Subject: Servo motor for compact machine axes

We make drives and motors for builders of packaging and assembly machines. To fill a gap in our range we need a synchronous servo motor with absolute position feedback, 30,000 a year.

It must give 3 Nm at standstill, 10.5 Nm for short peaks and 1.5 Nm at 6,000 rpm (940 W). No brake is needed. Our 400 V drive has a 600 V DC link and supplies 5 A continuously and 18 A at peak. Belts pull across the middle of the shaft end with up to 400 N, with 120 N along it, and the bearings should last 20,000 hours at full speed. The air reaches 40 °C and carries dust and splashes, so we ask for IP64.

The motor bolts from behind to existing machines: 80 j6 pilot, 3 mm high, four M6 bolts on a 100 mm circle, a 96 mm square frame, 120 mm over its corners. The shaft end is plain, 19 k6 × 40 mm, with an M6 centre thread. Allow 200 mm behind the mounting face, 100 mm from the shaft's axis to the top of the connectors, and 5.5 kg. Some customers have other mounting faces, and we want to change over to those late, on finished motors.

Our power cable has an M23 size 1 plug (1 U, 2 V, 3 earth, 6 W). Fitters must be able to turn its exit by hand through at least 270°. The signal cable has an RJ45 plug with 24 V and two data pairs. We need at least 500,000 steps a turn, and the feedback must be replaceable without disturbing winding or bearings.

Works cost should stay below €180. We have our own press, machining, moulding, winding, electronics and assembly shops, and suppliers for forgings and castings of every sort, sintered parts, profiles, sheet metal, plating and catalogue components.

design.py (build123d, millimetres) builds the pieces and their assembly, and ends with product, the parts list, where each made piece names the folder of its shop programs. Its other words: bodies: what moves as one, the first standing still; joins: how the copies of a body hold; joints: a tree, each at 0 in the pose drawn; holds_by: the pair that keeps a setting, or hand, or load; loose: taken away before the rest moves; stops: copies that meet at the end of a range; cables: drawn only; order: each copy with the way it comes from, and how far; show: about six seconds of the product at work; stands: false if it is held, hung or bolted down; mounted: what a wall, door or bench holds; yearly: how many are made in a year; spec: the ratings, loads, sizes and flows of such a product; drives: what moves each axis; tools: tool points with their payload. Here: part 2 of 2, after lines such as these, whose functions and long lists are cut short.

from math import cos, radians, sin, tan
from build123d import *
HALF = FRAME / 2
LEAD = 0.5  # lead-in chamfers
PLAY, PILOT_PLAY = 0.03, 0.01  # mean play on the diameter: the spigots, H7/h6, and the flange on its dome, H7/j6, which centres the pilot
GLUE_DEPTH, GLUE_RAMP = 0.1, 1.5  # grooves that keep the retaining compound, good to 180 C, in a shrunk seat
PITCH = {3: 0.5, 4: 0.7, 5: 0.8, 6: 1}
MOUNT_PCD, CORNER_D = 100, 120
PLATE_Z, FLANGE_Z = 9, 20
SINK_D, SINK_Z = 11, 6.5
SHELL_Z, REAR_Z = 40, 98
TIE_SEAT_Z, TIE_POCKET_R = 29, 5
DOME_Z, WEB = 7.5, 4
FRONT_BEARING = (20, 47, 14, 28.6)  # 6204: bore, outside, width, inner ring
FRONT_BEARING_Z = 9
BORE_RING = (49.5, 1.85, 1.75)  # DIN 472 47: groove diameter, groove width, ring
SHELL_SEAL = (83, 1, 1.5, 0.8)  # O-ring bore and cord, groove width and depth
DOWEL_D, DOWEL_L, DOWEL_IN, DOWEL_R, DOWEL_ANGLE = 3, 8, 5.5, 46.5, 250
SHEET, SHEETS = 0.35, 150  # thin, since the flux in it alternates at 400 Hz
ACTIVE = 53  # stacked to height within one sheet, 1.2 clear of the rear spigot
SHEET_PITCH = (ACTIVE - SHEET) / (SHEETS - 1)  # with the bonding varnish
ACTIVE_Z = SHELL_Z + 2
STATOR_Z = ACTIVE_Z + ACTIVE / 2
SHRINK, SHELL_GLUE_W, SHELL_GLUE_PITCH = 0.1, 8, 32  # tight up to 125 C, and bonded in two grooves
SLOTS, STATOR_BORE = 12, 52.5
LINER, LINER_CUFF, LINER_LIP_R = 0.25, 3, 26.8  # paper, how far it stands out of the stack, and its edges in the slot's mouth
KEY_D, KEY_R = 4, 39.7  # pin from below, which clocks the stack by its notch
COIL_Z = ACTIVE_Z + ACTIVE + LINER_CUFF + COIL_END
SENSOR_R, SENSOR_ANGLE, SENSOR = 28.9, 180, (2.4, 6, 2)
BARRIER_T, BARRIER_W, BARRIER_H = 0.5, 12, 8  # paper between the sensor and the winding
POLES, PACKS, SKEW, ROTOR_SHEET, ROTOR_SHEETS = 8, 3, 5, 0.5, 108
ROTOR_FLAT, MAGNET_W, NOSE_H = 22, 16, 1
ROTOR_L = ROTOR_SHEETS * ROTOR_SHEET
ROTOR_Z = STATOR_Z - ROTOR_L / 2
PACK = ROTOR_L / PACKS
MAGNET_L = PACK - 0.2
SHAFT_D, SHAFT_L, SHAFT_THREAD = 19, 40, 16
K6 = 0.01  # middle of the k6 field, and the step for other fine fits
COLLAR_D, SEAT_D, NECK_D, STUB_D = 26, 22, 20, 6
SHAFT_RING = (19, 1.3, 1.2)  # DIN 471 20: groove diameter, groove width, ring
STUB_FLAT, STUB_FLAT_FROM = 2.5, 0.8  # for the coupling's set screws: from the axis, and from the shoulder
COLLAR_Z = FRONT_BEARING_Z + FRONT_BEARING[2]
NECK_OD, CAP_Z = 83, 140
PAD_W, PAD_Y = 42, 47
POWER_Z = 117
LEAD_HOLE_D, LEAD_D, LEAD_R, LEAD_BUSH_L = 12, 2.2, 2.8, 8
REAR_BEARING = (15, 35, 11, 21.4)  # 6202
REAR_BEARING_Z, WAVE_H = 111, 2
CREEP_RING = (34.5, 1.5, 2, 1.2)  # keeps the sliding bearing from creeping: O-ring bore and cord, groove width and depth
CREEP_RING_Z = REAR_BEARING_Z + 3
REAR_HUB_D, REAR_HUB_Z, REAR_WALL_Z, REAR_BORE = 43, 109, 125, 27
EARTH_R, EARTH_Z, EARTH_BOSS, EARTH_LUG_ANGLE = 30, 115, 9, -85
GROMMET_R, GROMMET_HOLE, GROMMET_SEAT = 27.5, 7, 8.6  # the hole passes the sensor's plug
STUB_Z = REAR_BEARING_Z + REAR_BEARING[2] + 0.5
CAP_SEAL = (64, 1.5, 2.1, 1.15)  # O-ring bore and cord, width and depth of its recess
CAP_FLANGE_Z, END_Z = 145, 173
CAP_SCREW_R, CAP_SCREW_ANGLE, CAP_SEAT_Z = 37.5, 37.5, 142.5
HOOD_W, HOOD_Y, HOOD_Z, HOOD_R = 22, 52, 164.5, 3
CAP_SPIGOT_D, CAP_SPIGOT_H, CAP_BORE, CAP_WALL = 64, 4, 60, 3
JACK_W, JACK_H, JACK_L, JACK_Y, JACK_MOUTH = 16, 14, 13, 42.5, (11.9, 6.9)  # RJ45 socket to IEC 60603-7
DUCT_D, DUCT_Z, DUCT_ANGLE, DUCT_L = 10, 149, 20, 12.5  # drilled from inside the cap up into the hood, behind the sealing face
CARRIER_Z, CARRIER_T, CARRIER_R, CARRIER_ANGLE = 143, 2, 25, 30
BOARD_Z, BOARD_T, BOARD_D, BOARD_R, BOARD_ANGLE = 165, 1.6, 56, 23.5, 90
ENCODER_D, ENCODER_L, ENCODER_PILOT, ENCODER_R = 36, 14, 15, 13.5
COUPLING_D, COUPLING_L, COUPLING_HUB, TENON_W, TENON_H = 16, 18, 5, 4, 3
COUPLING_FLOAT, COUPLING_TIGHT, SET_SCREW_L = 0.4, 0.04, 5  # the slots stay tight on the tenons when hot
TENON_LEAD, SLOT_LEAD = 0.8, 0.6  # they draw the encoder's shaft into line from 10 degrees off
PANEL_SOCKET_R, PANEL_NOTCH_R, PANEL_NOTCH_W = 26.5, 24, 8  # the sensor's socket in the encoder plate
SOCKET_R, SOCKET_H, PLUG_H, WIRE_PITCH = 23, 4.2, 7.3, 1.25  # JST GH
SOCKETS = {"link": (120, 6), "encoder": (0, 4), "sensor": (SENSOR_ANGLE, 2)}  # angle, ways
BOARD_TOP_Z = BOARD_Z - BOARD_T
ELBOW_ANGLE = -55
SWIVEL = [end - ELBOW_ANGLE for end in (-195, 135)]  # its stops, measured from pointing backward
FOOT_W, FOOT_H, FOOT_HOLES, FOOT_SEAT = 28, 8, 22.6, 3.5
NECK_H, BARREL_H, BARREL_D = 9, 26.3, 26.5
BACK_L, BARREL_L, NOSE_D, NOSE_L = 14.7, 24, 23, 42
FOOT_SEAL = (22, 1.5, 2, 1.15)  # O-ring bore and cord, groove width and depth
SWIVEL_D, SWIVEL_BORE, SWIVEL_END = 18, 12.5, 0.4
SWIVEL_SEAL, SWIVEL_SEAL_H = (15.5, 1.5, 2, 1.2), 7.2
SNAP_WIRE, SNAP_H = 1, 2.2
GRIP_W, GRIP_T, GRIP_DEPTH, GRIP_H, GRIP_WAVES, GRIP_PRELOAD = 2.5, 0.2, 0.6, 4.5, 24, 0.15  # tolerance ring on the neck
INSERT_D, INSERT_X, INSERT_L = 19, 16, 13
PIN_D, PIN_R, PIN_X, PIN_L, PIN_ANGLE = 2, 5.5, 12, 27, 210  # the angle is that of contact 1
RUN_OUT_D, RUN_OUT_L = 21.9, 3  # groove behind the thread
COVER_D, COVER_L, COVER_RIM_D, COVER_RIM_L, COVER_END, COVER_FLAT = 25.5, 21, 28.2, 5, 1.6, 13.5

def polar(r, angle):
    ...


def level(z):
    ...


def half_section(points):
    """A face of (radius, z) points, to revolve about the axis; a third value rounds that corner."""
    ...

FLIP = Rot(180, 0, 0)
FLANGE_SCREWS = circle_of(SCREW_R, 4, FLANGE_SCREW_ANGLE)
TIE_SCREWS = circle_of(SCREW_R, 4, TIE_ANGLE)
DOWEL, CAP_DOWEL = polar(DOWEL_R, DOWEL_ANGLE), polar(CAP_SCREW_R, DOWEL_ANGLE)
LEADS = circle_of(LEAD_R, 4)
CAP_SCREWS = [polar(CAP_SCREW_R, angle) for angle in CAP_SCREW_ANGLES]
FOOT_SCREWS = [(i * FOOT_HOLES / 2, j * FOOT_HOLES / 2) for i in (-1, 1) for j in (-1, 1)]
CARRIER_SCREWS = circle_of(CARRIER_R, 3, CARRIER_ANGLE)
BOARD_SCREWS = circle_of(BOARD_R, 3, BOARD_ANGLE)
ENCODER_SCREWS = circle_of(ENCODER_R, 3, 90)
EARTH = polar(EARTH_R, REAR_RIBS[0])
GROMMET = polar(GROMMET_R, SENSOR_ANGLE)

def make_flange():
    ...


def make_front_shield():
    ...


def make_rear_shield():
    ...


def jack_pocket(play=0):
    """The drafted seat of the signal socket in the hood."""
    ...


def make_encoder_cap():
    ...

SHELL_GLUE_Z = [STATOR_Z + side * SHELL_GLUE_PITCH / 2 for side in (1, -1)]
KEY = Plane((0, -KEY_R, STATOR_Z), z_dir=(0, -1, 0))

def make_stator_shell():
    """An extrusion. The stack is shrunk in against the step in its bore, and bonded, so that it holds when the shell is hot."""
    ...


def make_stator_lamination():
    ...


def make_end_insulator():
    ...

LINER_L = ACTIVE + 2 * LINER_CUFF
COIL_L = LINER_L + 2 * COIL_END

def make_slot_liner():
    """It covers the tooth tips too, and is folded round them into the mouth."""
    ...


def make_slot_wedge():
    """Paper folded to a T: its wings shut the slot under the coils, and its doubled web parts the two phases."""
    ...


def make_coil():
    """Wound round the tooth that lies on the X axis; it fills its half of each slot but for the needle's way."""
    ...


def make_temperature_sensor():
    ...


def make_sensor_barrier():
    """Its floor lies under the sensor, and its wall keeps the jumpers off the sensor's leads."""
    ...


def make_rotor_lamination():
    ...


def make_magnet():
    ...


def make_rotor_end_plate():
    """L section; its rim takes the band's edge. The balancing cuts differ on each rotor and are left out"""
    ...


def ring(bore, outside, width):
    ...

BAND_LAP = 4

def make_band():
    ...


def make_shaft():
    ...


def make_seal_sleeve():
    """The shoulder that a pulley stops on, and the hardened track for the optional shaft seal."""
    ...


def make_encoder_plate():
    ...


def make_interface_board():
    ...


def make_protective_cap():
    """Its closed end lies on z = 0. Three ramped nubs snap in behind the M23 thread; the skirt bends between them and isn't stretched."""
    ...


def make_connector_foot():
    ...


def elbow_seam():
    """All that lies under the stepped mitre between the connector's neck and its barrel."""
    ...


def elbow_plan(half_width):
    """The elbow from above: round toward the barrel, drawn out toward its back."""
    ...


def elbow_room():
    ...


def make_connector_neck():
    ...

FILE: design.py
def make_connector_barrel():
    top = BARREL_H + BARREL_D / 2 + 0.1
    with BuildPart() as barrel:
        with BuildSketch(Plane.YZ.offset(-BACK_L - 1)):
            with Locations((0, BARREL_H)):
                Circle(BARREL_D / 2)
            with Locations((0, top)):
                Trapezoid(14, 3, 50, align=(Align.CENTER, Align.MAX))
        extrude(amount=BACK_L + 1 + BARREL_L)
        with BuildSketch():
            add(elbow_plan(BARREL_D / 2 + 0.3))
            Rectangle(BARREL_L, BARREL_D + 0.6, align=(Align.MIN, Align.CENTER))
        extrude(amount=top + 1, dir=(0, 0, 1), mode=Mode.INTERSECT)
        add(elbow_seam(), mode=Mode.SUBTRACT)
        # Three flutes along each shoulder
        for angle, start in ((21, -2), (38, -6), (55, -5)):
            with BuildSketch(Plane.YZ.offset(start)):
                for side in (angle, 180 - angle):
                    y, z = polar(BARREL_D / 2, side)
                    with Locations((y, BARREL_H + z)):
                        Rectangle(1.4, 2.4, rotation=side)
            extrude(amount=BARREL_L - 2 - start, mode=Mode.SUBTRACT)
        # Threaded nose, and the sunk head of the screw that closes the elbow
        with BuildSketch(Plane.YZ.offset(BARREL_L)):
            with Locations((0, BARREL_H)):
                Circle(RUN_OUT_D / 2)
        extrude(amount=RUN_OUT_L)
        with BuildSketch(Plane.YZ.offset(BARREL_L + RUN_OUT_L)):
            with Locations((0, BARREL_H)):
                Circle(NOSE_D / 2)
        extrude(amount=NOSE_L - BARREL_L - RUN_OUT_L)
        chamfer(barrel.edges().group_by(Axis.X)[-1], LEAD)
        with BuildSketch(level(top)):
            with Locations((-11, 0)):
                Circle(2.9)
                Circle(2.3, mode=Mode.SUBTRACT)
                RegularPolygon(1.2, 6)
        extrude(amount=-1, mode=Mode.SUBTRACT)
        add(elbow_room(), mode=Mode.SUBTRACT)
    return barrel.part


# Contacts 1 to 6 of the M23 size 1 motor cable, clockwise as one looks at the pins
CONTACTS = ("U", "V", "earth", "brake +", "brake -", "W")
PINS = [polar(PIN_R, PIN_ANGLE - k * 360 / len(CONTACTS)) for k in range(len(CONTACTS))]


def make_power_insert():
    with BuildPart() as insert:
        Cylinder(INSERT_D / 2, INSERT_L, align=(Align.CENTER, Align.CENTER, Align.MIN))
        with Locations(PINS):
            Hole(PIN_D / 2)
    return insert.part


def make_power_pin():
    barrel = INSERT_X - PIN_X
    with BuildPart() as pin:
        revolve(half_section([(0, 0), (1.6, 0), (1.6, barrel), (PIN_D / 2, barrel), (PIN_D / 2, PIN_L - 0.6), (0.4, PIN_L), (0, PIN_L)]))
    return pin.part


def make_signal_socket():
    with BuildPart() as socket:
        add(jack_pocket(0.2))
        with BuildSketch(level(HOOD_Z)):
            with Locations((0, JACK_Y - 1)):
                Rectangle(*JACK_MOUTH)
            with Locations((0, JACK_Y + 2.5)):
                Rectangle(4, 5)
        extrude(amount=1.5 - JACK_L, mode=Mode.SUBTRACT)
    return socket.part


def make_dust_plug():
    with BuildPart() as plug:
        with BuildSketch(level(HOOD_Z)):
            with Locations((0, JACK_Y + 1.5)):
                RectangleRounded(HOOD_W, JACK_H, 1.5)
        extrude(amount=2.2)
        with BuildSketch(level(HOOD_Z)):
            with Locations((0, JACK_Y - 1)):
                Rectangle(*JACK_MOUTH)
        extrude(amount=-7)
        # Two ribs, 0.3 over the socket's opening, grip in it
        with Locations([(0, JACK_Y - 1, HOOD_Z - depth) for depth in (3, 5.5)]):
            Box(JACK_MOUTH[0] + 0.3, JACK_MOUTH[1] + 0.3, 0.8)
    return plug.part


def make_encoder_body():
    with BuildPart() as body:
        Cylinder(ENCODER_D / 2, ENCODER_L, align=(Align.CENTER, Align.CENTER, Align.MIN))
        chamfer(body.edges().group_by(Axis.Z)[-1], 1)
        Cylinder(ENCODER_PILOT / 2, CARRIER_T, align=(Align.CENTER, Align.CENTER, Align.MAX))
        with Locations(ENCODER_SCREWS):
            Hole(1.5, 6)
        Hole(STUB_D / 2 + 0.03, ENCODER_L - 3)
    return body.part


ENCODER_SHAFT_Z = STUB_Z + COUPLING_L - COUPLING_HUB + 0.3


def make_encoder_shaft():
    with BuildPart() as shaft:
        Cylinder(STUB_D / 2, CARRIER_Z + ENCODER_L - 3.1 - ENCODER_SHAFT_Z, align=(Align.CENTER, Align.CENTER, Align.MIN))
        chamfer(shaft.edges().group_by(Axis.Z)[0], 0.3)
        with Locations((-STUB_FLAT, 0)):
            Box(STUB_D, STUB_D, COUPLING_HUB, align=(Align.MAX, Align.CENTER, Align.MIN), mode=Mode.SUBTRACT)
    return shaft.part


SET_SCREW = Pos(-STUB_FLAT - SET_SCREW_L, 0, COUPLING_HUB / 2) * Rot(0, -90, 0)


def make_coupling_hub():
    with BuildPart() as hub:
        with BuildSketch(Plane.YZ) as tenon:
            Rectangle(TENON_W, COUPLING_HUB + TENON_H, align=(Align.CENTER, Align.MIN))
            chamfer(tenon.vertices().group_by(Axis.Y)[-1], TENON_LEAD)
            Rectangle(COUPLING_D + 1, COUPLING_HUB, align=(Align.CENTER, Align.MIN))
        extrude(amount=COUPLING_D, both=True)
        Cylinder(COUPLING_D / 2, 2 * COUPLING_L, mode=Mode.INTERSECT)
        Hole(STUB_D / 2 + K6)
        with Locations(SET_SCREW):
            Hole(1.5, SET_SCREW_L + 1)
    return hub.part


def make_coupling_disc():
    """Two crossed slots, each with a lead-in; their grip keeps the disc on the shaft's hub until the encoder comes."""
    length = COUPLING_L - 2 * COUPLING_HUB - COUPLING_FLOAT
    half = (TENON_W - COUPLING_TIGHT) / 2
    side = [(half + SLOT_LEAD, 0), (half, SLOT_LEAD), (half, TENON_H + 0.05)]
    with BuildPart() as disc:
        Cylinder(COUPLING_D / 2, length, align=(Align.CENTER, Align.CENTER, Align.MIN))
        for plane in (Plane.YZ, Plane((0, 0, length), x_dir=(1, 0, 0), z_dir=(0, 1, 0))):
            with BuildSketch(plane):
                Polygon(*side, *[(-x, y) for x, y in reversed(side)], align=None)
            extrude(amount=COUPLING_D, both=True, mode=Mode.SUBTRACT)
    return disc.part


def ball_track(size):
    """Middle radius and radius of a bearing's balls, which are drawn as one ring."""
    bore, outside = size[:2]
    return (bore + outside) / 4, 0.15 * (outside - bore)


def make_inner_ring(size):
    bore, _, width, shoulder = size
    track_r, ball_r = ball_track(size)
    with BuildPart() as race:
        add(ring(bore, shoulder, width))
        chamfer(race.edges().filter_by(GeomType.CIRCLE).group_by(SortBy.RADIUS)[0], 0.6)
        with Locations(level(width / 2)):
            Torus(track_r, ball_r + 0.04, mode=Mode.SUBTRACT)
    return race.part


def make_outer_ring(size):
    _, outside, width, shoulder = size
    with BuildPart() as race:
        add(ring(shoulder + 0.1, outside, width))
        chamfer(race.edges().filter_by(GeomType.CIRCLE).group_by(SortBy.RADIUS)[-1], 0.6)
        with Locations(level(width / 2)):
            Torus(*ball_track(size))
    return race.part


def make_retaining_ring(groove_d, free_d, eye_r, thickness):
    """A ring as it sits in its groove, with two eyes for the pliers."""
    with BuildPart() as clip:
        with BuildSketch():
            Circle(max(groove_d, free_d) / 2)
            Circle(min(groove_d, free_d) / 2, mode=Mode.SUBTRACT)
            with GridLocations(6, 0, 2, 1):
                with Locations((0, -eye_r)):
                    Circle(2.1)
                    Circle(1, mode=Mode.SUBTRACT)
            Rectangle(1.6, groove_d, align=(Align.CENTER, Align.MAX), mode=Mode.SUBTRACT)
        extrude(amount=thickness)
    return clip.part


WAVE_D, WAVE_BORE, WAVE_T, WAVE_PRELOAD = 34.5, 28, 0.5, 0.2


def make_wave_washer():
    """Three waves, pressed 1 mm for 100 N; its crests are drawn a little into the bearing that they press."""
    rise = (WAVE_H + WAVE_PRELOAD - WAVE_T) / 2
    with BuildPart() as washer:
        edges = [Edge.make_spline([(*polar(r, a), rise * (1 + cos(radians(3 * a))) - WAVE_PRELOAD) for a in range(0, 360, 15)], periodic=True)
                 for r in (WAVE_BORE / 2, WAVE_D / 2)]
        add(Solid.extrude(Face.make_surface_from_curves(*edges), (0, 0, WAVE_T)))
    return washer.part


def make_o_ring(size):
    bore, cord = size[:2]
    with BuildPart() as seal:
        Torus((bore + cord) / 2, cord / 2)
    return seal.part


def make_snap_ring():
    with BuildPart() as clip:
        Torus(SWIVEL_D / 2 + 0.05, SNAP_WIRE / 2, major_angle=340)
    return clip.part


def make_friction_ring():
    """A split, corrugated steel band. Its crests, drawn a little into the foot, keep the elbow's setting and earth it."""
    floor, crest = SWIVEL_D / 2 - GRIP_DEPTH, SWIVEL_D / 2 + PLAY + GRIP_PRELOAD - GRIP_T
    wave = [(r, (k + share) * 360 / GRIP_WAVES) for k in range(GRIP_WAVES - 1) for r, share in ((floor, 0), (floor, 0.15), (crest, 0.5), (crest, 0.65))]
    with BuildPart() as band:
        with BuildSketch():
            Polygon(*[polar(r + GRIP_T, angle) for r, angle in wave], *[polar(r, angle) for r, angle in reversed(wave)], align=None)
        extrude(amount=GRIP_W / 2, both=True)
    return band.part


def make_grommet():
    """Slit along one side, so that it goes round the leads after their plug has passed the hole."""
    neck, lip = GROMMET_HOLE / 2, GROMMET_SEAT / 2 - 0.2
    with BuildPart() as grommet:
        revolve(half_section([(1.5, -1), (lip - 0.5, -1), (lip, 0), (neck, 0), (neck, WEB), (lip, WEB), (lip, WEB + 1), (1.5, WEB + 1)]), revolution_arc=358)
    return grommet.part


def make_lead_bush():
    """Squeezed by its hole, it grips the four power leads and keeps them off the metal."""
    with BuildPart() as bush:
        Cylinder(LEAD_HOLE_D / 2 + 0.5, LEAD_BUSH_L, align=(Align.CENTER, Align.CENTER, Align.MIN))
        with Locations(LEADS):
            Hole(LEAD_D / 2)
    return bush.part


LUG_T, LUG_L, LUG_BARREL_H, LOCK_WASHER_T = 0.8, 11, 1.8, 0.5


def make_earth_lug():
    with BuildPart() as lug:
        with BuildSketch():
            Circle(4)
            Rectangle(LUG_L, 3, align=(Align.MIN, Align.CENTER))
            Circle(2.15, mode=Mode.SUBTRACT)
        extrude(amount=LUG_T)
        with BuildSketch(Plane.YZ.offset(LUG_L)):
            with Locations((0, LUG_BARREL_H)):
                Circle(1.7)
        extrude(amount=-5)
    return lug.part


def make_lock_washer():
    return ring(4.3, 8, LOCK_WASHER_T)


PLUG_LATCH = (0, 1.5, 2.5)


def socket_width(ways):
    return WIRE_PITCH * (ways - 1) + 4.5


def make_board_socket(ways):
    with BuildPart() as socket:
        Box(socket_width(ways), 4.2, SOCKET_H, align=(Align.CENTER, Align.CENTER, Align.MIN))
        with Locations((0, 0.3, 1)):  # off centre, which keys the plug
            Box(socket_width(ways) - 2, 2.4, SOCKET_H, align=(Align.CENTER, Align.CENTER, Align.MIN), mode=Mode.SUBTRACT)
        with Locations(PLUG_LATCH):
            Box(2.2, 2, 1, mode=Mode.SUBTRACT)
    return socket.part


def make_panel_socket():
    """It slides into the encoder plate's notch, where the cap's wall shuts it in."""
    with BuildPart() as socket:
        add(make_board_socket(2))
        with BuildSketch():
            Rectangle(PANEL_NOTCH_W + 2, 4.2)
            Rectangle(socket_width(2), 4.2, mode=Mode.SUBTRACT)
        extrude(amount=SOCKET_H)
        with Locations([(side * PANEL_NOTCH_W, 0, 1 + CARRIER_T / 2) for side in (-1, 1)]):
            Box(PANEL_NOTCH_W + 0.1, 5, CARRIER_T + 0.1, mode=Mode.SUBTRACT)
    return socket.part


def make_board_plug(ways):
    with BuildPart() as plug:
        with Locations((0, 0.3, 1)):
            Box(socket_width(ways) - 2, 2.4, SOCKET_H - 1, align=(Align.CENTER, Align.CENTER, Align.MIN))
        with Locations((0, 0, SOCKET_H)):
            Box(socket_width(ways) - 1, 3.8, PLUG_H - SOCKET_H, align=(Align.CENTER, Align.CENTER, Align.MIN))
        with Locations(PLUG_LATCH):
            Box(2, 0.8, 0.9)
    return plug.part


def make_screw(d, length):
    """ISO 4762."""
    head, key = {3: (5.5, 2.5), 4: (7, 3), 5: (8.5, 4)}[d]
    with BuildPart() as screw:
        revolve(half_section([(0, -length), (0.38 * d, -length), (d / 2, 0.12 * d - length), (d / 2, 0), (head / 2, 0), (head / 2, 0.9 * d), (head / 2 - 0.08 * d, d), (0, d)]))
        with BuildSketch(level(d)):
            RegularPolygon(key / 2, 6, major_radius=False)
        extrude(amount=-0.55 * d, mode=Mode.SUBTRACT)
    return screw.part


def make_set_screw():
    """ISO 4026, M3."""
    with BuildPart() as screw:
        revolve(half_section([(0, -SET_SCREW_L), (1, -SET_SCREW_L), (1.5, 0.5 - SET_SCREW_L), (1.5, -0.3), (1.2, 0), (0, 0)]))
        with BuildSketch():
            RegularPolygon(0.75, 6, major_radius=False)
        extrude(amount=-2, mode=Mode.SUBTRACT)
    return screw.part


def make_dowel(d):
    with BuildPart() as dowel:
        Cylinder(d / 2, DOWEL_L, align=(Align.CENTER, Align.CENTER, Align.MIN))
        chamfer(dowel.edges().filter_by(GeomType.CIRCLE), 0.3)
    return dowel.part


MOTOR = Pos(0, 0, HALF) * Plane.YZ.location
FOOT = Pos(POWER_Z, 0, HALF + PAD_Y)
ELBOW = FOOT * Rot(0, 0, ELBOW_ANGLE)
BARREL = ELBOW * Pos(0, 0, BARREL_H) * Plane.YZ.location
LUG = Pos(*EARTH, EARTH_Z) * Rot(0, 0, EARTH_LUG_ANGLE) * FLIP


def at(z, angle=0, xy=(0, 0)):
    """A place in the motor, z behind the flange face."""
    return MOTOR * Pos(*xy, z) * Rot(0, 0, angle)


def socket_place(name):
    angle = SOCKETS[name][0]
    return at(BOARD_TOP_Z, angle + 90, polar(SOCKET_R, angle)) * FLIP


SENSOR_SEAT = at(COIL_Z, SENSOR_ANGLE, polar(SENSOR_R, SENSOR_ANGLE))
PANEL_SOCKET = at(CARRIER_Z + 1, SENSOR_ANGLE + 90, polar(PANEL_SOCKET_R, SENSOR_ANGLE)) * FLIP
HUBS = [at(STUB_Z), at(STUB_Z + COUPLING_L, 90) * FLIP]
DOWEL_PLACES = [at(FLANGE_Z + DOWEL_IN, 0, DOWEL) * FLIP, at(SHELL_Z - DOWEL_IN, 0, DOWEL), at(REAR_Z + DOWEL_IN, 0, DOWEL) * FLIP, at(CAP_Z - DOWEL_IN, 0, CAP_DOWEL)]


def skew(pack):
    return (pack - (PACKS - 1) / 2) * SKEW


if __name__ == "__main__":
    stator_lamination, rotor_lamination = make_stator_lamination(), make_rotor_lamination()
    insulator, liner, wedge, coil = make_end_insulator(), make_slot_liner(), make_slot_wedge(), make_coil()
    magnet, end_plate, hub = make_magnet(), make_rotor_end_plate(), make_coupling_hub()
    shell_seal, dowel, pin = make_o_ring(SHELL_SEAL), make_dowel(DOWEL_D), make_power_pin()
    flange_screw, tie_screw, cap_screw = make_screw(5, 25), make_screw(5, 80), make_screw(4, 10)
    long_screw, short_screw, set_screw = make_screw(3, 8), make_screw(3, 6), make_set_screw()
    assembly = Compound(children=[
        MOTOR * make_front_shield(),  # Front shield-1
        MOTOR * make_flange(),  # Flange-1
        MOTOR * make_rear_shield(),  # Rear shield-1
        MOTOR * make_stator_shell(),  # Stator shell-1
        *[at(ACTIVE_Z + k * SHEET_PITCH) * stator_lamination for k in range(SHEETS)],  # Stator lamination
        *[place * insulator for place in (at(ACTIVE_Z) * FLIP, at(ACTIVE_Z + ACTIVE))],  # End insulator
        *[at(ACTIVE_Z - LINER_CUFF, (k + 0.5) * 360 / SLOTS) * liner for k in range(SLOTS)],  # Slot liner
        *[at(STATOR_Z, k * 360 / SLOTS) * coil for k in range(SLOTS)],  # Stator coil
        *[at(STATOR_Z, (k + 0.5) * 360 / SLOTS) * wedge for k in range(SLOTS)],  # Slot wedge
        SENSOR_SEAT * make_sensor_barrier(),  # Sensor barrier-1
        SENSOR_SEAT * Pos(0, 0, BARRIER_T) * make_temperature_sensor(),  # Temperature sensor-1
        *[at(z) * shell_seal for z in (SHELL_Z - SHELL_SEAL[3] / 2, REAR_Z + SHELL_SEAL[3] / 2)],  # Shield O-ring
        *[place * dowel for place in DOWEL_PLACES],  # Dowel
        MOTOR * KEY.location * make_dowel(KEY_D),  # Key pin-1
        *[at(TIE_SEAT_Z, 0, xy) * FLIP * tie_screw for xy in TIE_SCREWS],  # Tie screw
        *[at(SINK_Z, 0, xy) * FLIP * flange_screw for xy in FLANGE_SCREWS],  # Flange screw
        MOTOR * make_shaft(),  # Shaft-1
        MOTOR * make_seal_sleeve(),  # Seal sleeve-1
        *[at(ROTOR_Z + k * ROTOR_SHEET, skew(k * PACKS // ROTOR_SHEETS)) * rotor_lamination for k in range(ROTOR_SHEETS)],  # Rotor lamination
        *[at(ROTOR_Z + (pack + 0.5) * PACK, skew(pack) + k * 360 / POLES) * magnet for pack in range(PACKS) for k in range(POLES)],  # Rotor magnet
        *[place * end_plate for place in (at(ROTOR_Z) * FLIP, at(ROTOR_Z + ROTOR_L))],  # Rotor end plate
        at(ROTOR_Z - BAND_LAP) * make_band(),  # Rotor band-1
        at(FRONT_BEARING_Z) * make_inner_ring(FRONT_BEARING),  # Front bearing inner ring-1
        at(FRONT_BEARING_Z) * make_outer_ring(FRONT_BEARING),  # Front bearing outer ring-1
        at(REAR_BEARING_Z) * make_inner_ring(REAR_BEARING),  # Rear bearing inner ring-1
        at(REAR_BEARING_Z) * make_outer_ring(REAR_BEARING),  # Rear bearing outer ring-1
        at(COLLAR_Z) * make_retaining_ring(BORE_RING[0], 42, 20.6, BORE_RING[2]),  # Bore retaining ring-1
        at(FRONT_BEARING_Z - SHAFT_RING[2]) * make_retaining_ring(SHAFT_RING[0], 24, 11.6, SHAFT_RING[2]),  # Shaft retaining ring-1
        at(REAR_BEARING_Z + REAR_BEARING[2]) * make_wave_washer(),  # Wave washer-1
        at(CREEP_RING_Z) * make_o_ring(CREEP_RING),  # Bearing O-ring-1
        MOTOR * LUG * make_earth_lug(),  # Earth lug-1
        at(EARTH_Z - LUG_T, 0, EARTH) * FLIP * make_lock_washer(),  # Earth washer-1
        at(EARTH_Z - LUG_T - LOCK_WASHER_T, 0, EARTH) * FLIP * make_screw(4, 8),  # Earth screw-1
        at(REAR_WALL_Z, 0, GROMMET) * make_grommet(),  # Grommet-1
        *[place * hub for place in HUBS],  # Coupling hub
        *[place * SET_SCREW * set_screw for place in HUBS],  # Set screw
        at(STUB_Z + COUPLING_HUB) * make_coupling_disc(),  # Coupling disc-1
        at(CARRIER_Z) * make_encoder_body(),  # Encoder body-1
        at(ENCODER_SHAFT_Z, 90) * make_encoder_shaft(),  # Encoder shaft-1
        at(CARRIER_Z - CARRIER_T) * make_encoder_plate(),  # Encoder plate-1
        *[at(CARRIER_Z - CARRIER_T, 0, xy) * FLIP * short_screw for xy in ENCODER_SCREWS],  # Encoder screw
        *[at(CARRIER_Z - CARRIER_T, 0, xy) * FLIP * long_screw for xy in CARRIER_SCREWS],  # Plate screw
        at(BOARD_Z, 180) * FLIP * make_interface_board(),  # Interface board-1
        *[at(BOARD_TOP_Z, 0, xy) * FLIP * short_screw for xy in BOARD_SCREWS],  # Board screw
        socket_place("link") * make_board_socket(SOCKETS["link"][1]),  # Link socket-1
        socket_place("link") * make_board_plug(SOCKETS["link"][1]),  # Link plug-1
        socket_place("encoder") * make_board_socket(SOCKETS["encoder"][1]),  # Encoder socket-1
        socket_place("encoder") * make_board_plug(SOCKETS["encoder"][1]),  # Encoder plug-1
        socket_place("sensor") * make_board_socket(SOCKETS["sensor"][1]),  # Sensor socket-1
        socket_place("sensor") * make_board_plug(SOCKETS["sensor"][1]),  # Sensor plug-1
        PANEL_SOCKET * make_panel_socket(),  # Panel socket-1
        PANEL_SOCKET * make_board_plug(2),  # Panel plug-1
        at(CAP_Z - CAP_SEAL[3] / 2) * make_o_ring(CAP_SEAL),  # Cap O-ring-1
        MOTOR * make_encoder_cap(),  # Encoder cap-1
        *[at(CAP_SEAT_Z, 0, xy) * cap_screw for xy in CAP_SCREWS],  # Cap screw
        MOTOR * make_signal_socket(),  # Signal socket-1
        MOTOR * make_dust_plug(),  # Dust plug-1
        FOOT * Pos(0, 0, -LEAD_BUSH_L) * make_lead_bush(),  # Lead bush-1
        FOOT * Pos(0, 0, FOOT_SEAL[3] / 2) * make_o_ring(FOOT_SEAL),  # Foot O-ring-1
        FOOT * make_connector_foot(),  # Connector foot-1
        *[FOOT * Pos(x, y, FOOT_SEAT) * long_screw for x, y in FOOT_SCREWS],  # Foot screw
        FOOT * Pos(0, 0, SNAP_H) * make_snap_ring(),  # Swivel snap ring-1
        FOOT * Pos(0, 0, SWIVEL_SEAL_H) * make_o_ring(SWIVEL_SEAL),  # Swivel O-ring-1
        ELBOW * Pos(0, 0, GRIP_H) * make_friction_ring(),  # Swivel friction ring-1
        ELBOW * make_connector_neck(),  # Connector neck-1
        ELBOW * make_connector_barrel(),  # Connector barrel-1
        BARREL * Pos(0, 0, INSERT_X) * make_power_insert(),  # Power insert-1
        *[BARREL * Pos(x, y, PIN_X) * pin for x, y in PINS],  # Power pin
        BARREL * Pos(0, 0, BARREL_L + COVER_L) * Rot(0, 0, 122) * FLIP * make_protective_cap(),  # Protective cap-1
    ])


def copies(name, count):
    return [f"{name}-{k + 1}" for k in range(count)]


def spot(place):
    return [round(v, 2) for v in place.position]


def inside(r, angle, z):
    """A point of a cable on the frame."""
    return ["frame", spot(at(z, 0, polar(r, angle)))]


def heading(point, way):
    return [*point, list(way)]


FORWARD, BACK, UP, DOWN = (-1, 0, 0), (1, 0, 0), (0, 0, 1), (0, 0, -1)
JUMPER_Z = COIL_Z + 4.5
PHASES = {"U": (3, 34.8, "black"), "V": (4, 32, "brown"), "W": (2, 33.4, "grey")}  # first tooth, radius of its jumpers, colour
TAIL_R = 29.5  # the leads and the star point join the coils inside the jumpers
LOOP_R, LOOP_BEND, LOOP_ANGLE, LOOP_Z = 30.1, 6.7, 140, 110  # the phase leads' slack in the rear shield
EARTH_LOOP = (50, -20)  # the angles between which the earth lead's slack lies along the shield's wall
WRAP_R, WRAP_Z, SENSOR_WRAP_Z = 19.8, 146.5, 151.5  # the slack of the encoder module's leads


def round_axis(r, start, end, z):
    """Points of a cable that runs round the motor's axis from one angle to another."""
    steps, way = int(abs(end - start) // 40) + 1, 90 if end > start else -90
    angles = [start + (end - start) * k / steps for k in range(steps + 1)]
    return [heading(inside(r, angle, z), (0, *polar(1, angle + way))) for angle in angles]


def jumper(r, start, end):
    """A sleeved wire behind the coils, from one coil's tail to another's head."""
    steps = max(round((end - start - 20) / 20), 1)
    arc = [start + 10 + (end - start - 20) * k / steps for k in range(steps + 1)] if end - start > 25 else [(start + end) / 2]
    return {"d": 1, "finish": "white plastic", "through": [
        heading(inside(r, start, COIL_Z), BACK), *[heading(inside(r, a, JUMPER_Z), (0, *polar(1, a + 90))) for a in arc], heading(inside(r, end, COIL_Z), FORWARD)]}


def power_lead(contact, drop, colour, *rest):
    """From a pin of the power connector, down the neck at the place drop, and on."""
    along = (*polar(-1, ELBOW_ANGLE), 0)
    return {"d": LEAD_D, "finish": f"{colour} plastic", "through": [
        ["elbow", spot(BARREL * Pos(*PINS[CONTACTS.index(contact)], PIN_X)), along], ["elbow", spot(FOOT * Pos(*drop, NECK_H + 2)), DOWN],
        ["frame", spot(FOOT * Pos(*drop)), DOWN], ["frame", spot(FOOT * Pos(*drop, -LEAD_BUSH_L)), DOWN], *rest]}


def phase_loop(tooth_angle, layer):
    """A hairpin beside the bearing hub, laced to the coil ends: slack for wiring the elbow, and for drawing the rear shield back."""
    z, outer, inner = LOOP_Z + layer * (LEAD_D + 0.1), LOOP_R + LOOP_BEND, LOOP_R - LOOP_BEND
    tip = MOTOR * Rot(0, 0, LOOP_ANGLE) * Pos(LOOP_R, LOOP_BEND, z)
    back = round_axis(inner, LOOP_ANGLE, min(tooth_angle + 30, LOOP_ANGLE - 1), z)
    return [round_axis(outer, 0, LOOP_ANGLE, z)[-1], ["frame", spot(tip), (0, *polar(-1, LOOP_ANGLE))],
            *(back if layer else back[:1]), heading(inside(TAIL_R, tooth_angle, COIL_Z), FORWARD)]

def earth_loop():
    """A hairpin on the hub's other side, behind the earth screw: slack to draw the earth lead out of the elbow with the phases."""
    z, turn = EARTH_Z - LUG_BARREL_H, EARTH_LOOP[1]
    under_bush = FOOT * Pos(*LEADS[1], -LEAD_BUSH_L) * Pos(0, LOOP_BEND, -LOOP_BEND)
    tip = MOTOR * Rot(0, 0, turn) * Pos(LOOP_R, -LOOP_BEND, z)
    return [["frame", spot(under_bush), (0, 1, 0)], *round_axis(LOOP_R + LOOP_BEND, *EARTH_LOOP, z), ["frame", spot(tip), (0, *polar(-1, turn))],
            round_axis(LOOP_R - LOOP_BEND, turn, 0, z)[0], ["frame", spot(MOTOR * LUG * Pos(LUG_L, 0, LUG_BARREL_H)), (0, *polar(-1, EARTH_LUG_ANGLE))]]


def plug_end(name, side=0):
    return ["frame", spot(socket_place(name) * Pos(side, 0, PLUG_H)), BACK]


def side_by_side(*colours):
    return [((k - (len(colours) - 1) / 2) * WIRE_PITCH, colour) for k, colour in enumerate(colours)]


def sensor_lead(side, colour):
    """From the winding through the grommet, and round a loop that lets the encoder module come off far enough to be unplugged."""
    angle, loop_z = SENSOR_ANGLE + 2 * side, REAR_WALL_Z + WEB + 4.5 - side
    loop = [(26, 200, 290), (26, 245, 335), (21.5, 259, 80), (17.5, 240, 150), (20, 200, 130)]  # radius, angle, heading
    return {"d": 1, "finish": f"{colour} plastic", "through": [
        heading(inside(SENSOR_R - 0.5, angle, COIL_Z + BARRIER_T + SENSOR[2]), BACK), heading(inside(GROMMET_R, angle, REAR_WALL_Z - 2), BACK),
        heading(inside(GROMMET_R, angle, REAR_WALL_Z + WEB + 1), BACK), *[heading(inside(r, a, loop_z), (0, *polar(1, way))) for r, a, way in loop],
        ["frame", spot(PANEL_SOCKET * Pos(side, 0, PLUG_H)), BACK]]}


def cables():
    tooth = 360 / SLOTS
    jumpers = [jumper(r, (first + k) * tooth + 4, (first + k + 3) * tooth - 4) for first, r, _ in PHASES.values() for k in (0, 3, 6)]
    star = [jumper(TAIL_R, -tooth + 4, 2), jumper(TAIL_R, 4, tooth + 4)]
    leads = [power_lead(phase, LEADS[drop], colour, *phase_loop(first * tooth - 4, layer))
             for (drop, layer), (phase, (first, _, colour)) in zip(((3, 1), (2, 0), (0, 2)), PHASES.items())]
    earth = power_lead("earth", LEADS[1], "green", *earth_loop())
    sensor = [sensor_lead(side, colour) for side, colour in side_by_side("red", "white")]
    # Both leads of the encoder plate lie a turn round the encoder, so that they are plugged in with the plate held 60 mm off
    sensor += [{"d": 0.8, "finish": f"{colour} plastic", "through": [
        ["frame", spot(PANEL_SOCKET * Pos(side, 0)), BACK], *round_axis(WRAP_R, SENSOR_ANGLE + 40, SENSOR_ANGLE + 335, SENSOR_WRAP_Z - side),
        plug_end("sensor", side)]} for side, colour in side_by_side("red", "white")]
    encoder = [{"d": 0.8, "finish": f"{colour} plastic", "through": [
        heading(inside(ENCODER_D / 2 - 0.2, -30, WRAP_Z + side), (0, *polar(1, -85))), *round_axis(WRAP_R, -55, -335, WRAP_Z + side),
        plug_end("encoder", side)]} for side, colour in side_by_side("red", "white", "blue", "black")]
    link = [{"d": 0.8, "finish": f"{colour} plastic", "through": [
        ["frame", spot(at(HOOD_Z - JACK_L, 0, (-side, JACK_Y))), FORWARD], ["frame", spot(at(DUCT_Z - 0.3, 0, (-side, JACK_Y - 3))), DOWN],
        ["frame", spot(at(DUCT_Z - 0.3 - 0.7 * side, 0, (-side - 0.3, CAP_BORE / 2 - 1.5 + 0.4 * side))), (0, -0.4, -1)], plug_end("link", side)]}
        for side, colour in side_by_side("green", "yellow", "pink", "blue", "black", "red")]
    return [*leads, earth, *jumpers, *star, *sensor, *link, *encoder]


def put(names, way=None, travel=30, **more):
    names = [names] if isinstance(names, str) else names
    return {"put": names, **({"from": list(way), "travel": travel} if way else {}), **more}


def made(folder, material, finish, **more):
    return {"folder": folder, "material": material, "finish": finish, **more}


def bought(name, material, finish, grams, **more):
    return {"bought": name, "material": material, "finish": finish, "grams": grams, **more}


def screw(size, finish="zinc steel"):
    return {"bought": f"ISO4762 {size}", "finish": finish}


PAINT, CONNECTOR_PAINT = "#45494a paint", "#363f41 paint"
POWER_CONNECTOR = "M23 angled power connector, size 1, 6 pins, 630 V 28 A"
FRONT_BALL_BEARING = "ball bearing 6204 C3, 20 x 47 x 14, two light-contact FKM seals, polyurea grease, to 150 C and 12000 rpm"
REAR_BALL_BEARING = "ball bearing 6202-2Z C3, 15 x 35 x 11, two non-contact shields, polyurea grease, to 150 C and 12000 rpm"
ENCODER = "absolute encoder, 20 bit single-turn, 36 mm, with bearings, to 120 C, 5 V 0.5 W"
STACK = copies("Stator lamination", SHEETS)
ROTOR_STACK, MAGNETS = copies("Rotor lamination", ROTOR_SHEETS), copies("Rotor magnet", POLES * PACKS)
COILS, LINERS, WEDGES = copies("Stator coil", SLOTS), copies("Slot liner", SLOTS), copies("Slot wedge", SLOTS)
ELBOW_SHELL, POWER_PINS = ["Connector neck-1", "Connector barrel-1"], copies("Power pin", 6)
OFF_GROOVE = {name: min(abs(ACTIVE_Z + k * SHEET_PITCH + SHEET / 2 - z) for z in SHELL_GLUE_Z) - SHELL_GLUE_W / 2 for k, name in enumerate(STACK)}
PLUGS = [name.capitalize() for name in SOCKETS]

product = {
    "name": "Synchronous servo motor, 96 mm frame, 3 Nm",
    "yearly": 30000,
    "pieces": {
        # Turned faces are masked, so the flange's face and pilot stay bright and the joints carry the earth
        "Flange": made("flange", "aluminium A356", PAINT),
        "Front shield": made("front_shield", "aluminium A356", PAINT),
        "Rear shield": made("rear_shield", "aluminium A356", PAINT),
        "Encoder cap": made("encoder_cap", "aluminium A380", PAINT),
        "Stator shell": made("stator_shell", "aluminium 6063-T6", PAINT),
        # Both strips are bought with insulating bonding varnish on them
        "Stator lamination": made("stator_lamination", "electrical steel M270-35A", "steel"),
        "Rotor lamination": made("rotor_lamination", "electrical steel M400-50A", "steel"),
        "End insulator": made("end_insulator", "PA6-GF30 V0", "#e3d9bd plastic"),
        "Shaft": made("shaft", "steel C45", "steel"),
        "Seal sleeve": made("seal_sleeve", "stainless steel 420", "stainless steel"),
        "Rotor end plate": made("rotor_end_plate", "stainless steel 303", "stainless steel"),
        "Encoder plate": made("encoder_plate", "steel DC01", "zinc steel"),
        "Interface board": made("interface_board", "FR4", "green plastic"),
        "Protective cap": made("protective_cap", "HDPE", "#3b4548 plastic"),
        # The maker winds the coils and the band from bought wire and tape; each is drawn as one solid
        "Stator coil": bought("enamelled copper winding wire 0.71 mm, class F, 36 turns, impregnated", "copper", "copper", 21),
        "Slot liner": bought(f"folded slot liner, aramid paper {LINER} mm, {LINER_L:g} long", "aramid paper", "#efe6cf plastic", 0.5),
        "Slot wedge": bought(f"folded slot wedge with phase separator, aramid paper {LINER} mm, {COIL_L:g} long", "aramid paper", "#efe6cf plastic", 0.35),
        "Sensor barrier": bought(f"folded barrier, aramid paper in two plies, {BARRIER_T} mm", "aramid paper", "#efe6cf plastic", 0.06),
        "Rotor magnet": bought(f"NdFeB N38SH loaf magnet {MAGNET_W} x {MAGNET_L:g} x 3.5, nickel plated", "NdFeB", "nickel", 6.5),
        "Rotor band": bought("glass-fibre banding tape in epoxy, 0.25 mm", "glass fibre", "#c9b877 plastic", 5),
        "Temperature sensor": bought("Pt1000 winding temperature sensor, double-sleeved with its leads for reinforced insulation, tested at 4 kV", "PET", "white plastic", 0.05),
        # Both bearings are greased for life, and only the front one, which shuts the housing, has lips that rub
        # Balls, cage and seals are drawn as part of the outer ring
        "Front bearing inner ring": bought(FRONT_BALL_BEARING, "bearing steel 100Cr6", "steel", 36),
        "Front bearing outer ring": bought(FRONT_BALL_BEARING, "bearing steel 100Cr6", "blackened steel", 70),
        "Rear bearing inner ring": bought(REAR_BALL_BEARING, "bearing steel 100Cr6", "steel", 15),
        "Rear bearing outer ring": bought(REAR_BALL_BEARING, "bearing steel 100Cr6", "steel", 30),
        "Bore retaining ring": bought("circlip DIN 472 47 x 1.75", "spring steel", "blackened steel", 7, flexible=True),
        "Shaft retaining ring": bought("circlip DIN 471 20 x 1.2", "spring steel", "blackened steel", 1.5, flexible=True),
        "Wave washer": bought("wave spring washer 34.5 x 28 x 0.5 for a 6202 bearing, 3 high when free", "spring steel", "blackened steel", 1, flexible=True),
        "Shield O-ring": {"bought": f"ORING {SHELL_SEAL[0]}x{SHELL_SEAL[1]}", "material": "rubber FKM"},
        "Foot O-ring": {"bought": f"ORING {FOOT_SEAL[0]}x{FOOT_SEAL[1]}", "material": "rubber FKM"},
        "Cap O-ring": {"bought": f"ORING {CAP_SEAL[0]}x{CAP_SEAL[1]}", "material": "rubber FKM"},
        "Bearing O-ring": {"bought": f"ORING {CREEP_RING[0]}x{CREEP_RING[1]}", "material": "rubber FKM"},
        "Key pin": {"bought": f"ISO2338 {KEY_D}x{DOWEL_L}", "finish": PAINT},
        "Dowel": {"bought": f"ISO2338 {DOWEL_D}x{DOWEL_L}"},
        # The screws are class 10.9 with a locking patch, but for the earth screw, whose lock washer is captive
        "Tie screw": screw("M5x80", PAINT),
        "Flange screw": screw("M5x25"),
        "Cap screw": screw("M4x10", PAINT),
        "Earth screw": screw("M4x8"),
        "Foot screw": screw("M3x8", PAINT),
        "Plate screw": screw("M3x8"),
        "Encoder screw": screw("M3x6"),
        "Board screw": screw("M3x6"),
        "Set screw": {"bought": f"ISO4026 M3x{SET_SCREW_L}"},
        "Earth washer": bought("serrated lock washer DIN 6798 A 4.3", "spring steel", "zinc steel", 0.14),
        "Earth lug": bought("crimp ring terminal M4, 1.5 mm2", "copper", "tin", 0.7),
        "Grommet": bought(f"slit rubber grommet for a {GROMMET_HOLE} mm hole", "rubber FKM", "black rubber", 0.4),
        "Lead bush": bought("multi-hole sealing insert 13 x 8 for four leads of 2.2", "silicone", "#b5482f plastic", 1),
        "Coupling hub": bought("Oldham coupling hub, 16 mm, bore 6, for an M3 set screw", "aluminium 6061-T6", "aluminium", 3, threads=[
            {"male": False, "d": 3, "pitch": PITCH[3], "from": [-COUPLING_D / 2, 0, COUPLING_HUB / 2], "to": [-STUB_D / 2, 0, COUPLING_HUB / 2]}]),
        "Coupling disc": bought("Oldham torque disc, 16 mm, preloaded, to 150 C and 9000 rpm", "PEEK", "#b8a58a plastic", 1.2),
        "Encoder body": bought(ENCODER, "aluminium 6061-T6", "aluminium", 40, threads=[
            {"male": False, "d": 3, "pitch": PITCH[3], "from": [x, y, 0], "to": [x, y, 6]} for x, y in ENCODER_SCREWS]),
        "Encoder shaft": bought(ENCODER, "stainless steel 303", "stainless steel", 5),
        **{f"{name} {part}": bought(f"JST GH {part}, {ways} ways, 50 V 1 A", "PA6", "#efe9d8 plastic", 0.2)
           for name, (_, ways) in zip(PLUGS, SOCKETS.values()) for part in ("socket", "plug")},
        "Panel socket": bought("panel socket, 1.25 mm pitch, 2 ways, 50 V 1 A", "PA6", "#efe9d8 plastic", 0.2),
        "Panel plug": bought("JST GH plug, 2 ways, 50 V 1 A", "PA6", "#efe9d8 plastic", 0.1),
        "Signal socket": bought("sealed RJ45 socket with 24 V contacts", "PBT-GF30", "nickel", 4),
        "Dust plug": bought("ribbed RJ45 dust plug", "rubber EPDM", "#363f41 plastic", 1.5),
        # Foot, snap ring, friction ring and O-ring are sold with the elbow as one kit
        "Connector foot": bought("swivel flange 28 x 28 for an M23 connector", "zinc", CONNECTOR_PAINT, 24),
        "Swivel snap ring": bought("round-wire snap ring DIN 7993, 18 x 1", "spring steel", "steel", 0.3, flexible=True),
        "Swivel friction ring": bought(f"tolerance ring {SWIVEL_D} x {GRIP_W}, slips at 3 Nm", "stainless spring steel 301", "stainless steel", 0.25, flexible=True),
        "Swivel O-ring": {"bought": f"ORING {SWIVEL_SEAL[0]}x{SWIVEL_SEAL[1]}", "material": "rubber FKM"},
        "Connector neck": bought(POWER_CONNECTOR, "zinc", CONNECTOR_PAINT, 34),
        "Connector barrel": bought(POWER_CONNECTOR, "zinc", CONNECTOR_PAINT, 55),
        "Power insert": bought(POWER_CONNECTOR, "PA6-GF30 V0", "orange plastic", 4),
        "Power pin": bought(POWER_CONNECTOR, "brass C360", "gold", 0.8),
    },
    "bodies": {
        "frame": ["Front shield-1"],
        "rotor": ["Shaft-1", "Seal sleeve-1", "Shaft retaining ring-1", "Front bearing inner ring-1", "Rear bearing inner ring-1", *ROTOR_STACK, *MAGNETS,
                  *copies("Rotor end plate", 2), "Rotor band-1", *copies("Coupling hub", 2), *copies("Set screw", 2), "Coupling disc-1", "Encoder shaft-1"],
        "elbow": [*ELBOW_SHELL, "Power insert-1", *POWER_PINS, "Swivel O-ring-1", "Swivel friction ring-1", "Protective cap-1"],
        "dust plug": ["Dust plug-1"],
    },
    "joins": [
        # Bonding varnish between the sheets; impregnating resin round the winding
        *[[a, b, "glue"] for stack in (STACK, ROTOR_STACK) for a, b in zip(stack, stack[1:])],
        ["End insulator-1", "Stator lamination-1", "glue"],
        ["End insulator-2", f"Stator lamination-{SHEETS}", "glue"],
        *[[coil, "End insulator-2", "tie"] for coil in COILS],
        *[[liner, coil, "glue"] for liner, coil in zip(LINERS, COILS)],
        *[[wedge, liner, "glue"] for wedge, liner in zip(WEDGES, LINERS)],
        ["Sensor barrier-1", COILS[SENSOR_ANGLE * SLOTS // 360], "glue"],
        ["Temperature sensor-1", "Sensor barrier-1", "glue"],
        *[[name, "Shaft-1", "press"] for name in (*ROTOR_STACK, *copies("Rotor end plate", 2))],  # the seat's knurl is not drawn
        *[[name, "Shaft-1", "press"] for name in ("Seal sleeve-1", "Front bearing inner ring-1", "Rear bearing inner ring-1")],
        *[["Front bearing outer ring-1", "Front shield-1", how] for how in ("press", "glue")],
        *[[magnet, ROTOR_STACK[int((k // POLES + 0.5) * ROTOR_SHEETS / PACKS)], "glue"] for k, magnet in enumerate(MAGNETS)],
        *[["Rotor band-1", magnet, "glue"] for magnet in MAGNETS],
        # The shell is shrunk on, and the compound in its grooves bonds it to the stack
        *[[name, "Stator shell-1", "press"] for name, off in OFF_GROOVE.items() if off > GLUE_RAMP],
        *[[name, "Stator shell-1", "glue"] for name, off in OFF_GROOVE.items() if off < 0],
        ["Key pin-1", "Stator shell-1", "press"],  # set in sealant, and painted over
        *[[f"Dowel-{k}", "Front shield-1", "press"] for k in (1, 2)],
        *[[f"Dowel-{k}", "Rear shield-1", "press"] for k in (3, 4)],
        ["Bore retaining ring-1", "Front shield-1", "snap"],
        ["Shaft retaining ring-1", "Shaft-1", "snap"],
        ["Swivel snap ring-1", "Connector foot-1", "snap"],
        ["Swivel friction ring-1", "Connector neck-1", "snap"],
        ["Grommet-1", "Rear shield-1", "snap"],
        ["Lead bush-1", "Rear shield-1", "press"],
        *[[f"{name} socket-1", "Interface board-1", "solder"] for name in PLUGS],
        *[[f"{name} plug-1", f"{name} socket-1", "snap"] for name in (*PLUGS, "Panel")],
        ["Signal socket-1", "Encoder cap-1", "glue"],
        ["Protective cap-1", "Connector barrel-1", "snap"],
    ],
    "joints": [
        {"name": "shaft", "type": "hinge", "on": "frame", "moves": "rotor", "at": spot(at(FRONT_BEARING_Z + FRONT_BEARING[2] / 2)), "axis": BACK},
        {"name": "swivel", "type": "hinge", "on": "frame", "moves": "elbow", "at": spot(FOOT * Pos(0, 0, FOOT_H - 2)), "axis": UP,
         "range": SWIVEL, "holds_by": ["Swivel friction ring-1", "Connector foot-1"]},
        {"name": "unplug", "type": "slide", "on": "frame", "moves": "dust plug", "at": spot(at(HOOD_Z, 0, (0, JACK_Y))), "axis": BACK,
         "range": [0, 20], "loose": True},
    ],
    "stops": [{"joint": "swivel", "at": end, "between": ["Connector neck-1", "Connector foot-1"]} for end in SWIVEL],
    # 4 x 36 turns a phase give 0.7 Nm/A when hot: 3 Nm at 4.3 A, 10.5 Nm at 15.7 A, and 255 V at 6000 rpm
    # All twelve coils drive all magnets; rated is the torque at stall, which falls to 1.5 Nm at full speed
    "drives": [{"joint": "shaft", "by": ["Stator coil-1", "Rotor magnet-1"], "rated": 3, "peak": 10.5, "speed": 36000, "brake": False}],
    "tools": [{"on": "Shaft-1", "at": spot(at(-SHAFT_L / 2)), "payload_kg": 40}],  # the permitted 400 N across the shaft end
    # Power: inverter outside, 600 V link, 4.3 A at stall, 15.7 A peak -> M23 pins 1, 2, 6 (28 A) -> leads U, V, W of 1.5 mm2 -> four coils a phase -> star point
    # Earth: M23 pin 3 -> green-yellow lead of 1.5 mm2, drawn green -> ring lug on the rear shield
    # The elbow is earthed through its friction ring, the foot and the shield's bare pad; the brake pins, 4 and 5, stay free
    # 24 V, 0.1 A and two data pairs: inverter -> RJ45 socket -> six wires -> J1 of the interface board
    # 5 V, 0.2 A: the board's step-down converter -> its logic, and J2 -> four wires, two of them a data pair -> encoder
    # Pt1000, safely separated from the winding: red and white leads -> grommet -> panel socket on the encoder plate -> J3 -> the board's clamped analogue input
    # Fuses, current limits and the stop circuit are the inverter's, which removes torque over two channels
    "cables": cables(),
    "order": [
        {"group": "rotor", "steps": [
            put("Shaft-1"),
            # The sheets are bonded into three packs first, and each pack is pressed on whole
            *[put(name, BACK, 100) for name in ("Rotor end plate-1", *ROTOR_STACK)],
            *[put(magnet, (0, *polar(1, skew(k // POLES) + k * 360 / POLES)), 10) for k, magnet in enumerate(MAGNETS)],
            put("Rotor end plate-2", BACK, 50),
            put("Rotor band-1", in_place="wound"),
            {"group": "front shield", "steps": [
                put("Front shield-1"),
                put("Dowel-1", FORWARD),
                put("Dowel-2", BACK),
                put(["Front bearing outer ring-1", "Front bearing inner ring-1"], BACK, 40),
                put("Bore retaining ring-1", BACK)]},
            # The shaft stands on its bare rear shoulder in a tube anvil; the front bearing is pressed on by its inner ring, then the sleeve
            put("@front shield", FORWARD, 90),
            put("Shaft retaining ring-1", FORWARD, 55),
            put("Seal sleeve-1", FORWARD, 55),
            # Turned over, it stands on its drive end, and the rear bearing is pressed on by its inner ring
            put(["Rear bearing inner ring-1", "Rear bearing outer ring-1"], BACK),
            put("Coupling hub-1", BACK),
            put("Set screw-1", (0, -1, 0), 15)]},
        put("@rotor"),
        put("Shield O-ring-1", BACK, 100),
        {"group": "stator", "steps": [
            put(STACK[0]),
            *[put(name, BACK, 5) for name in STACK[1:]],
            put("End insulator-1", FORWARD),
            put("End insulator-2", BACK),
            put(LINERS, BACK, 70),
            put(COILS, in_place="wound"),
            put(WEDGES, BACK, 75),
            put("Sensor barrier-1", BACK),
            put("Temperature sensor-1", BACK),
            {"group": "shell", "steps": [put("Stator shell-1"), put("Key pin-1", DOWN, 15)]},
            put("@shell", FORWARD, 70)]},
        put("@stator", BACK, 110),
        {"group": "rear shield", "steps": [
            put("Rear shield-1"),
            put("Dowel-4", BACK),
            put(["Dowel-3", "Wave washer-1", "Shield O-ring-2", "Earth lug-1"], FORWARD, 40),
            put("Bearing O-ring-1", FORWARD, 40),
            put("Earth washer-1", FORWARD, 40),
            put("Earth screw-1", FORWARD, 40)]},
        # The bare ends of the power leads and the sensor's plug are fed through the shield while it is held 45 mm off
        put("@rear shield", BACK, 45),
        put("Foot O-ring-1", UP),
        put("Connector foot-1", UP),
        put(copies("Foot screw", 4), UP),
        put("Swivel snap ring-1", UP),
        # The leads are drawn through bush, neck and nose, and their pins are crimped and clicked into the insert in the open.
        # The insert goes home, and the spare length is laid back into the shield before the bush is pressed in
        {"group": "elbow", "steps": [
            put(ELBOW_SHELL),
            put("Swivel O-ring-1", DOWN),
            put("Swivel friction ring-1", DOWN),
            {"group": "insert", "steps": [put("Power insert-1"), put(POWER_PINS, (*polar(-1, ELBOW_ANGLE), 0))]},
            put("@insert", (*polar(1, ELBOW_ANGLE), 0), 35)]},
        put("Lead bush-1", UP),
        put("@elbow", UP),
        # The shield is drawn back once more, and all four leads are laid into their hairpins by hand, clear of the rotor
        put("Grommet-1", BACK),
        put(copies("Tie screw", 4), FORWARD, 120),
        put("Flange-1", FORWARD, 65),
        put(copies("Flange screw", 4), FORWARD, 40),
        put("Coupling disc-1", BACK),
        {"group": "encoder module", "steps": [
            put("Encoder cap-1"),
            put("Signal socket-1", BACK),  # its crimped leads go through the duct, and are then clicked into their plug
            {"group": "board", "steps": [put("Interface board-1"), put([f"{name} socket-1" for name in PLUGS], FORWARD)]},
            put("@board", FORWARD, 40),
            put(copies("Board screw", 3), FORWARD, 40),
            put("Link plug-1", FORWARD, 40),
            {"group": "encoder", "steps": [
                put(["Encoder body-1", "Encoder shaft-1"]),
                put("Encoder plate-1", FORWARD),
                put(copies("Encoder screw", 3), FORWARD),
                put("Coupling hub-2", FORWARD),
                put("Set screw-2", DOWN, 15),
                put("Panel socket-1", (0, *polar(1, SENSOR_ANGLE)), 15)]},
            put(["Encoder plug-1", "Sensor plug-1"], FORWARD, 40),
            put("@encoder", FORWARD, 60),
            put(copies("Plate screw", 3), FORWARD),
            put(["Cap O-ring-1", "Panel plug-1"], FORWARD)]},
        # Slot and tenon are turned to their marks, and the module is pushed home by hand before a screw goes in
        put("@encoder module", BACK),
        put(copies("Cap screw", 4), BACK, 45),
        put("Dust plug-1", BACK),
        put("Protective cap-1", (*polar(1, ELBOW_ANGLE), 0)),
    ],
    "show": [
        {"move": {"swivel": -ELBOW_ANGLE}, "seconds": 1},
        {"move": {"shaft": 1080}, "seconds": 2},
        {"move": {"shaft": 990}, "seconds": 0.6},
        {"move": {"shaft": 900}, "seconds": 0.6},
        {"move": {"shaft": 0}, "seconds": 1.5},
        {"move": {"swivel": 0}, "seconds": 0.8},
    ],
    "stands": False,
    "mounted": ["Flange-1"],
    "spec": {
        "grams": 4600, "size": [END_Z + SHAFT_L, None, 135], "volts": 400, "watts": 940, "ip": 64,
        "mates": [["Flange-1", f"PCD {MOUNT_PCD}"], ["Shaft-1", "M6"]],
        "loads": [{"on": "Shaft-1", "newtons": 400, "way": DOWN, "at": spot(at(-SHAFT_L / 2))}, {"joint": "shaft", "newton_metres": 10.5}],
    },
}
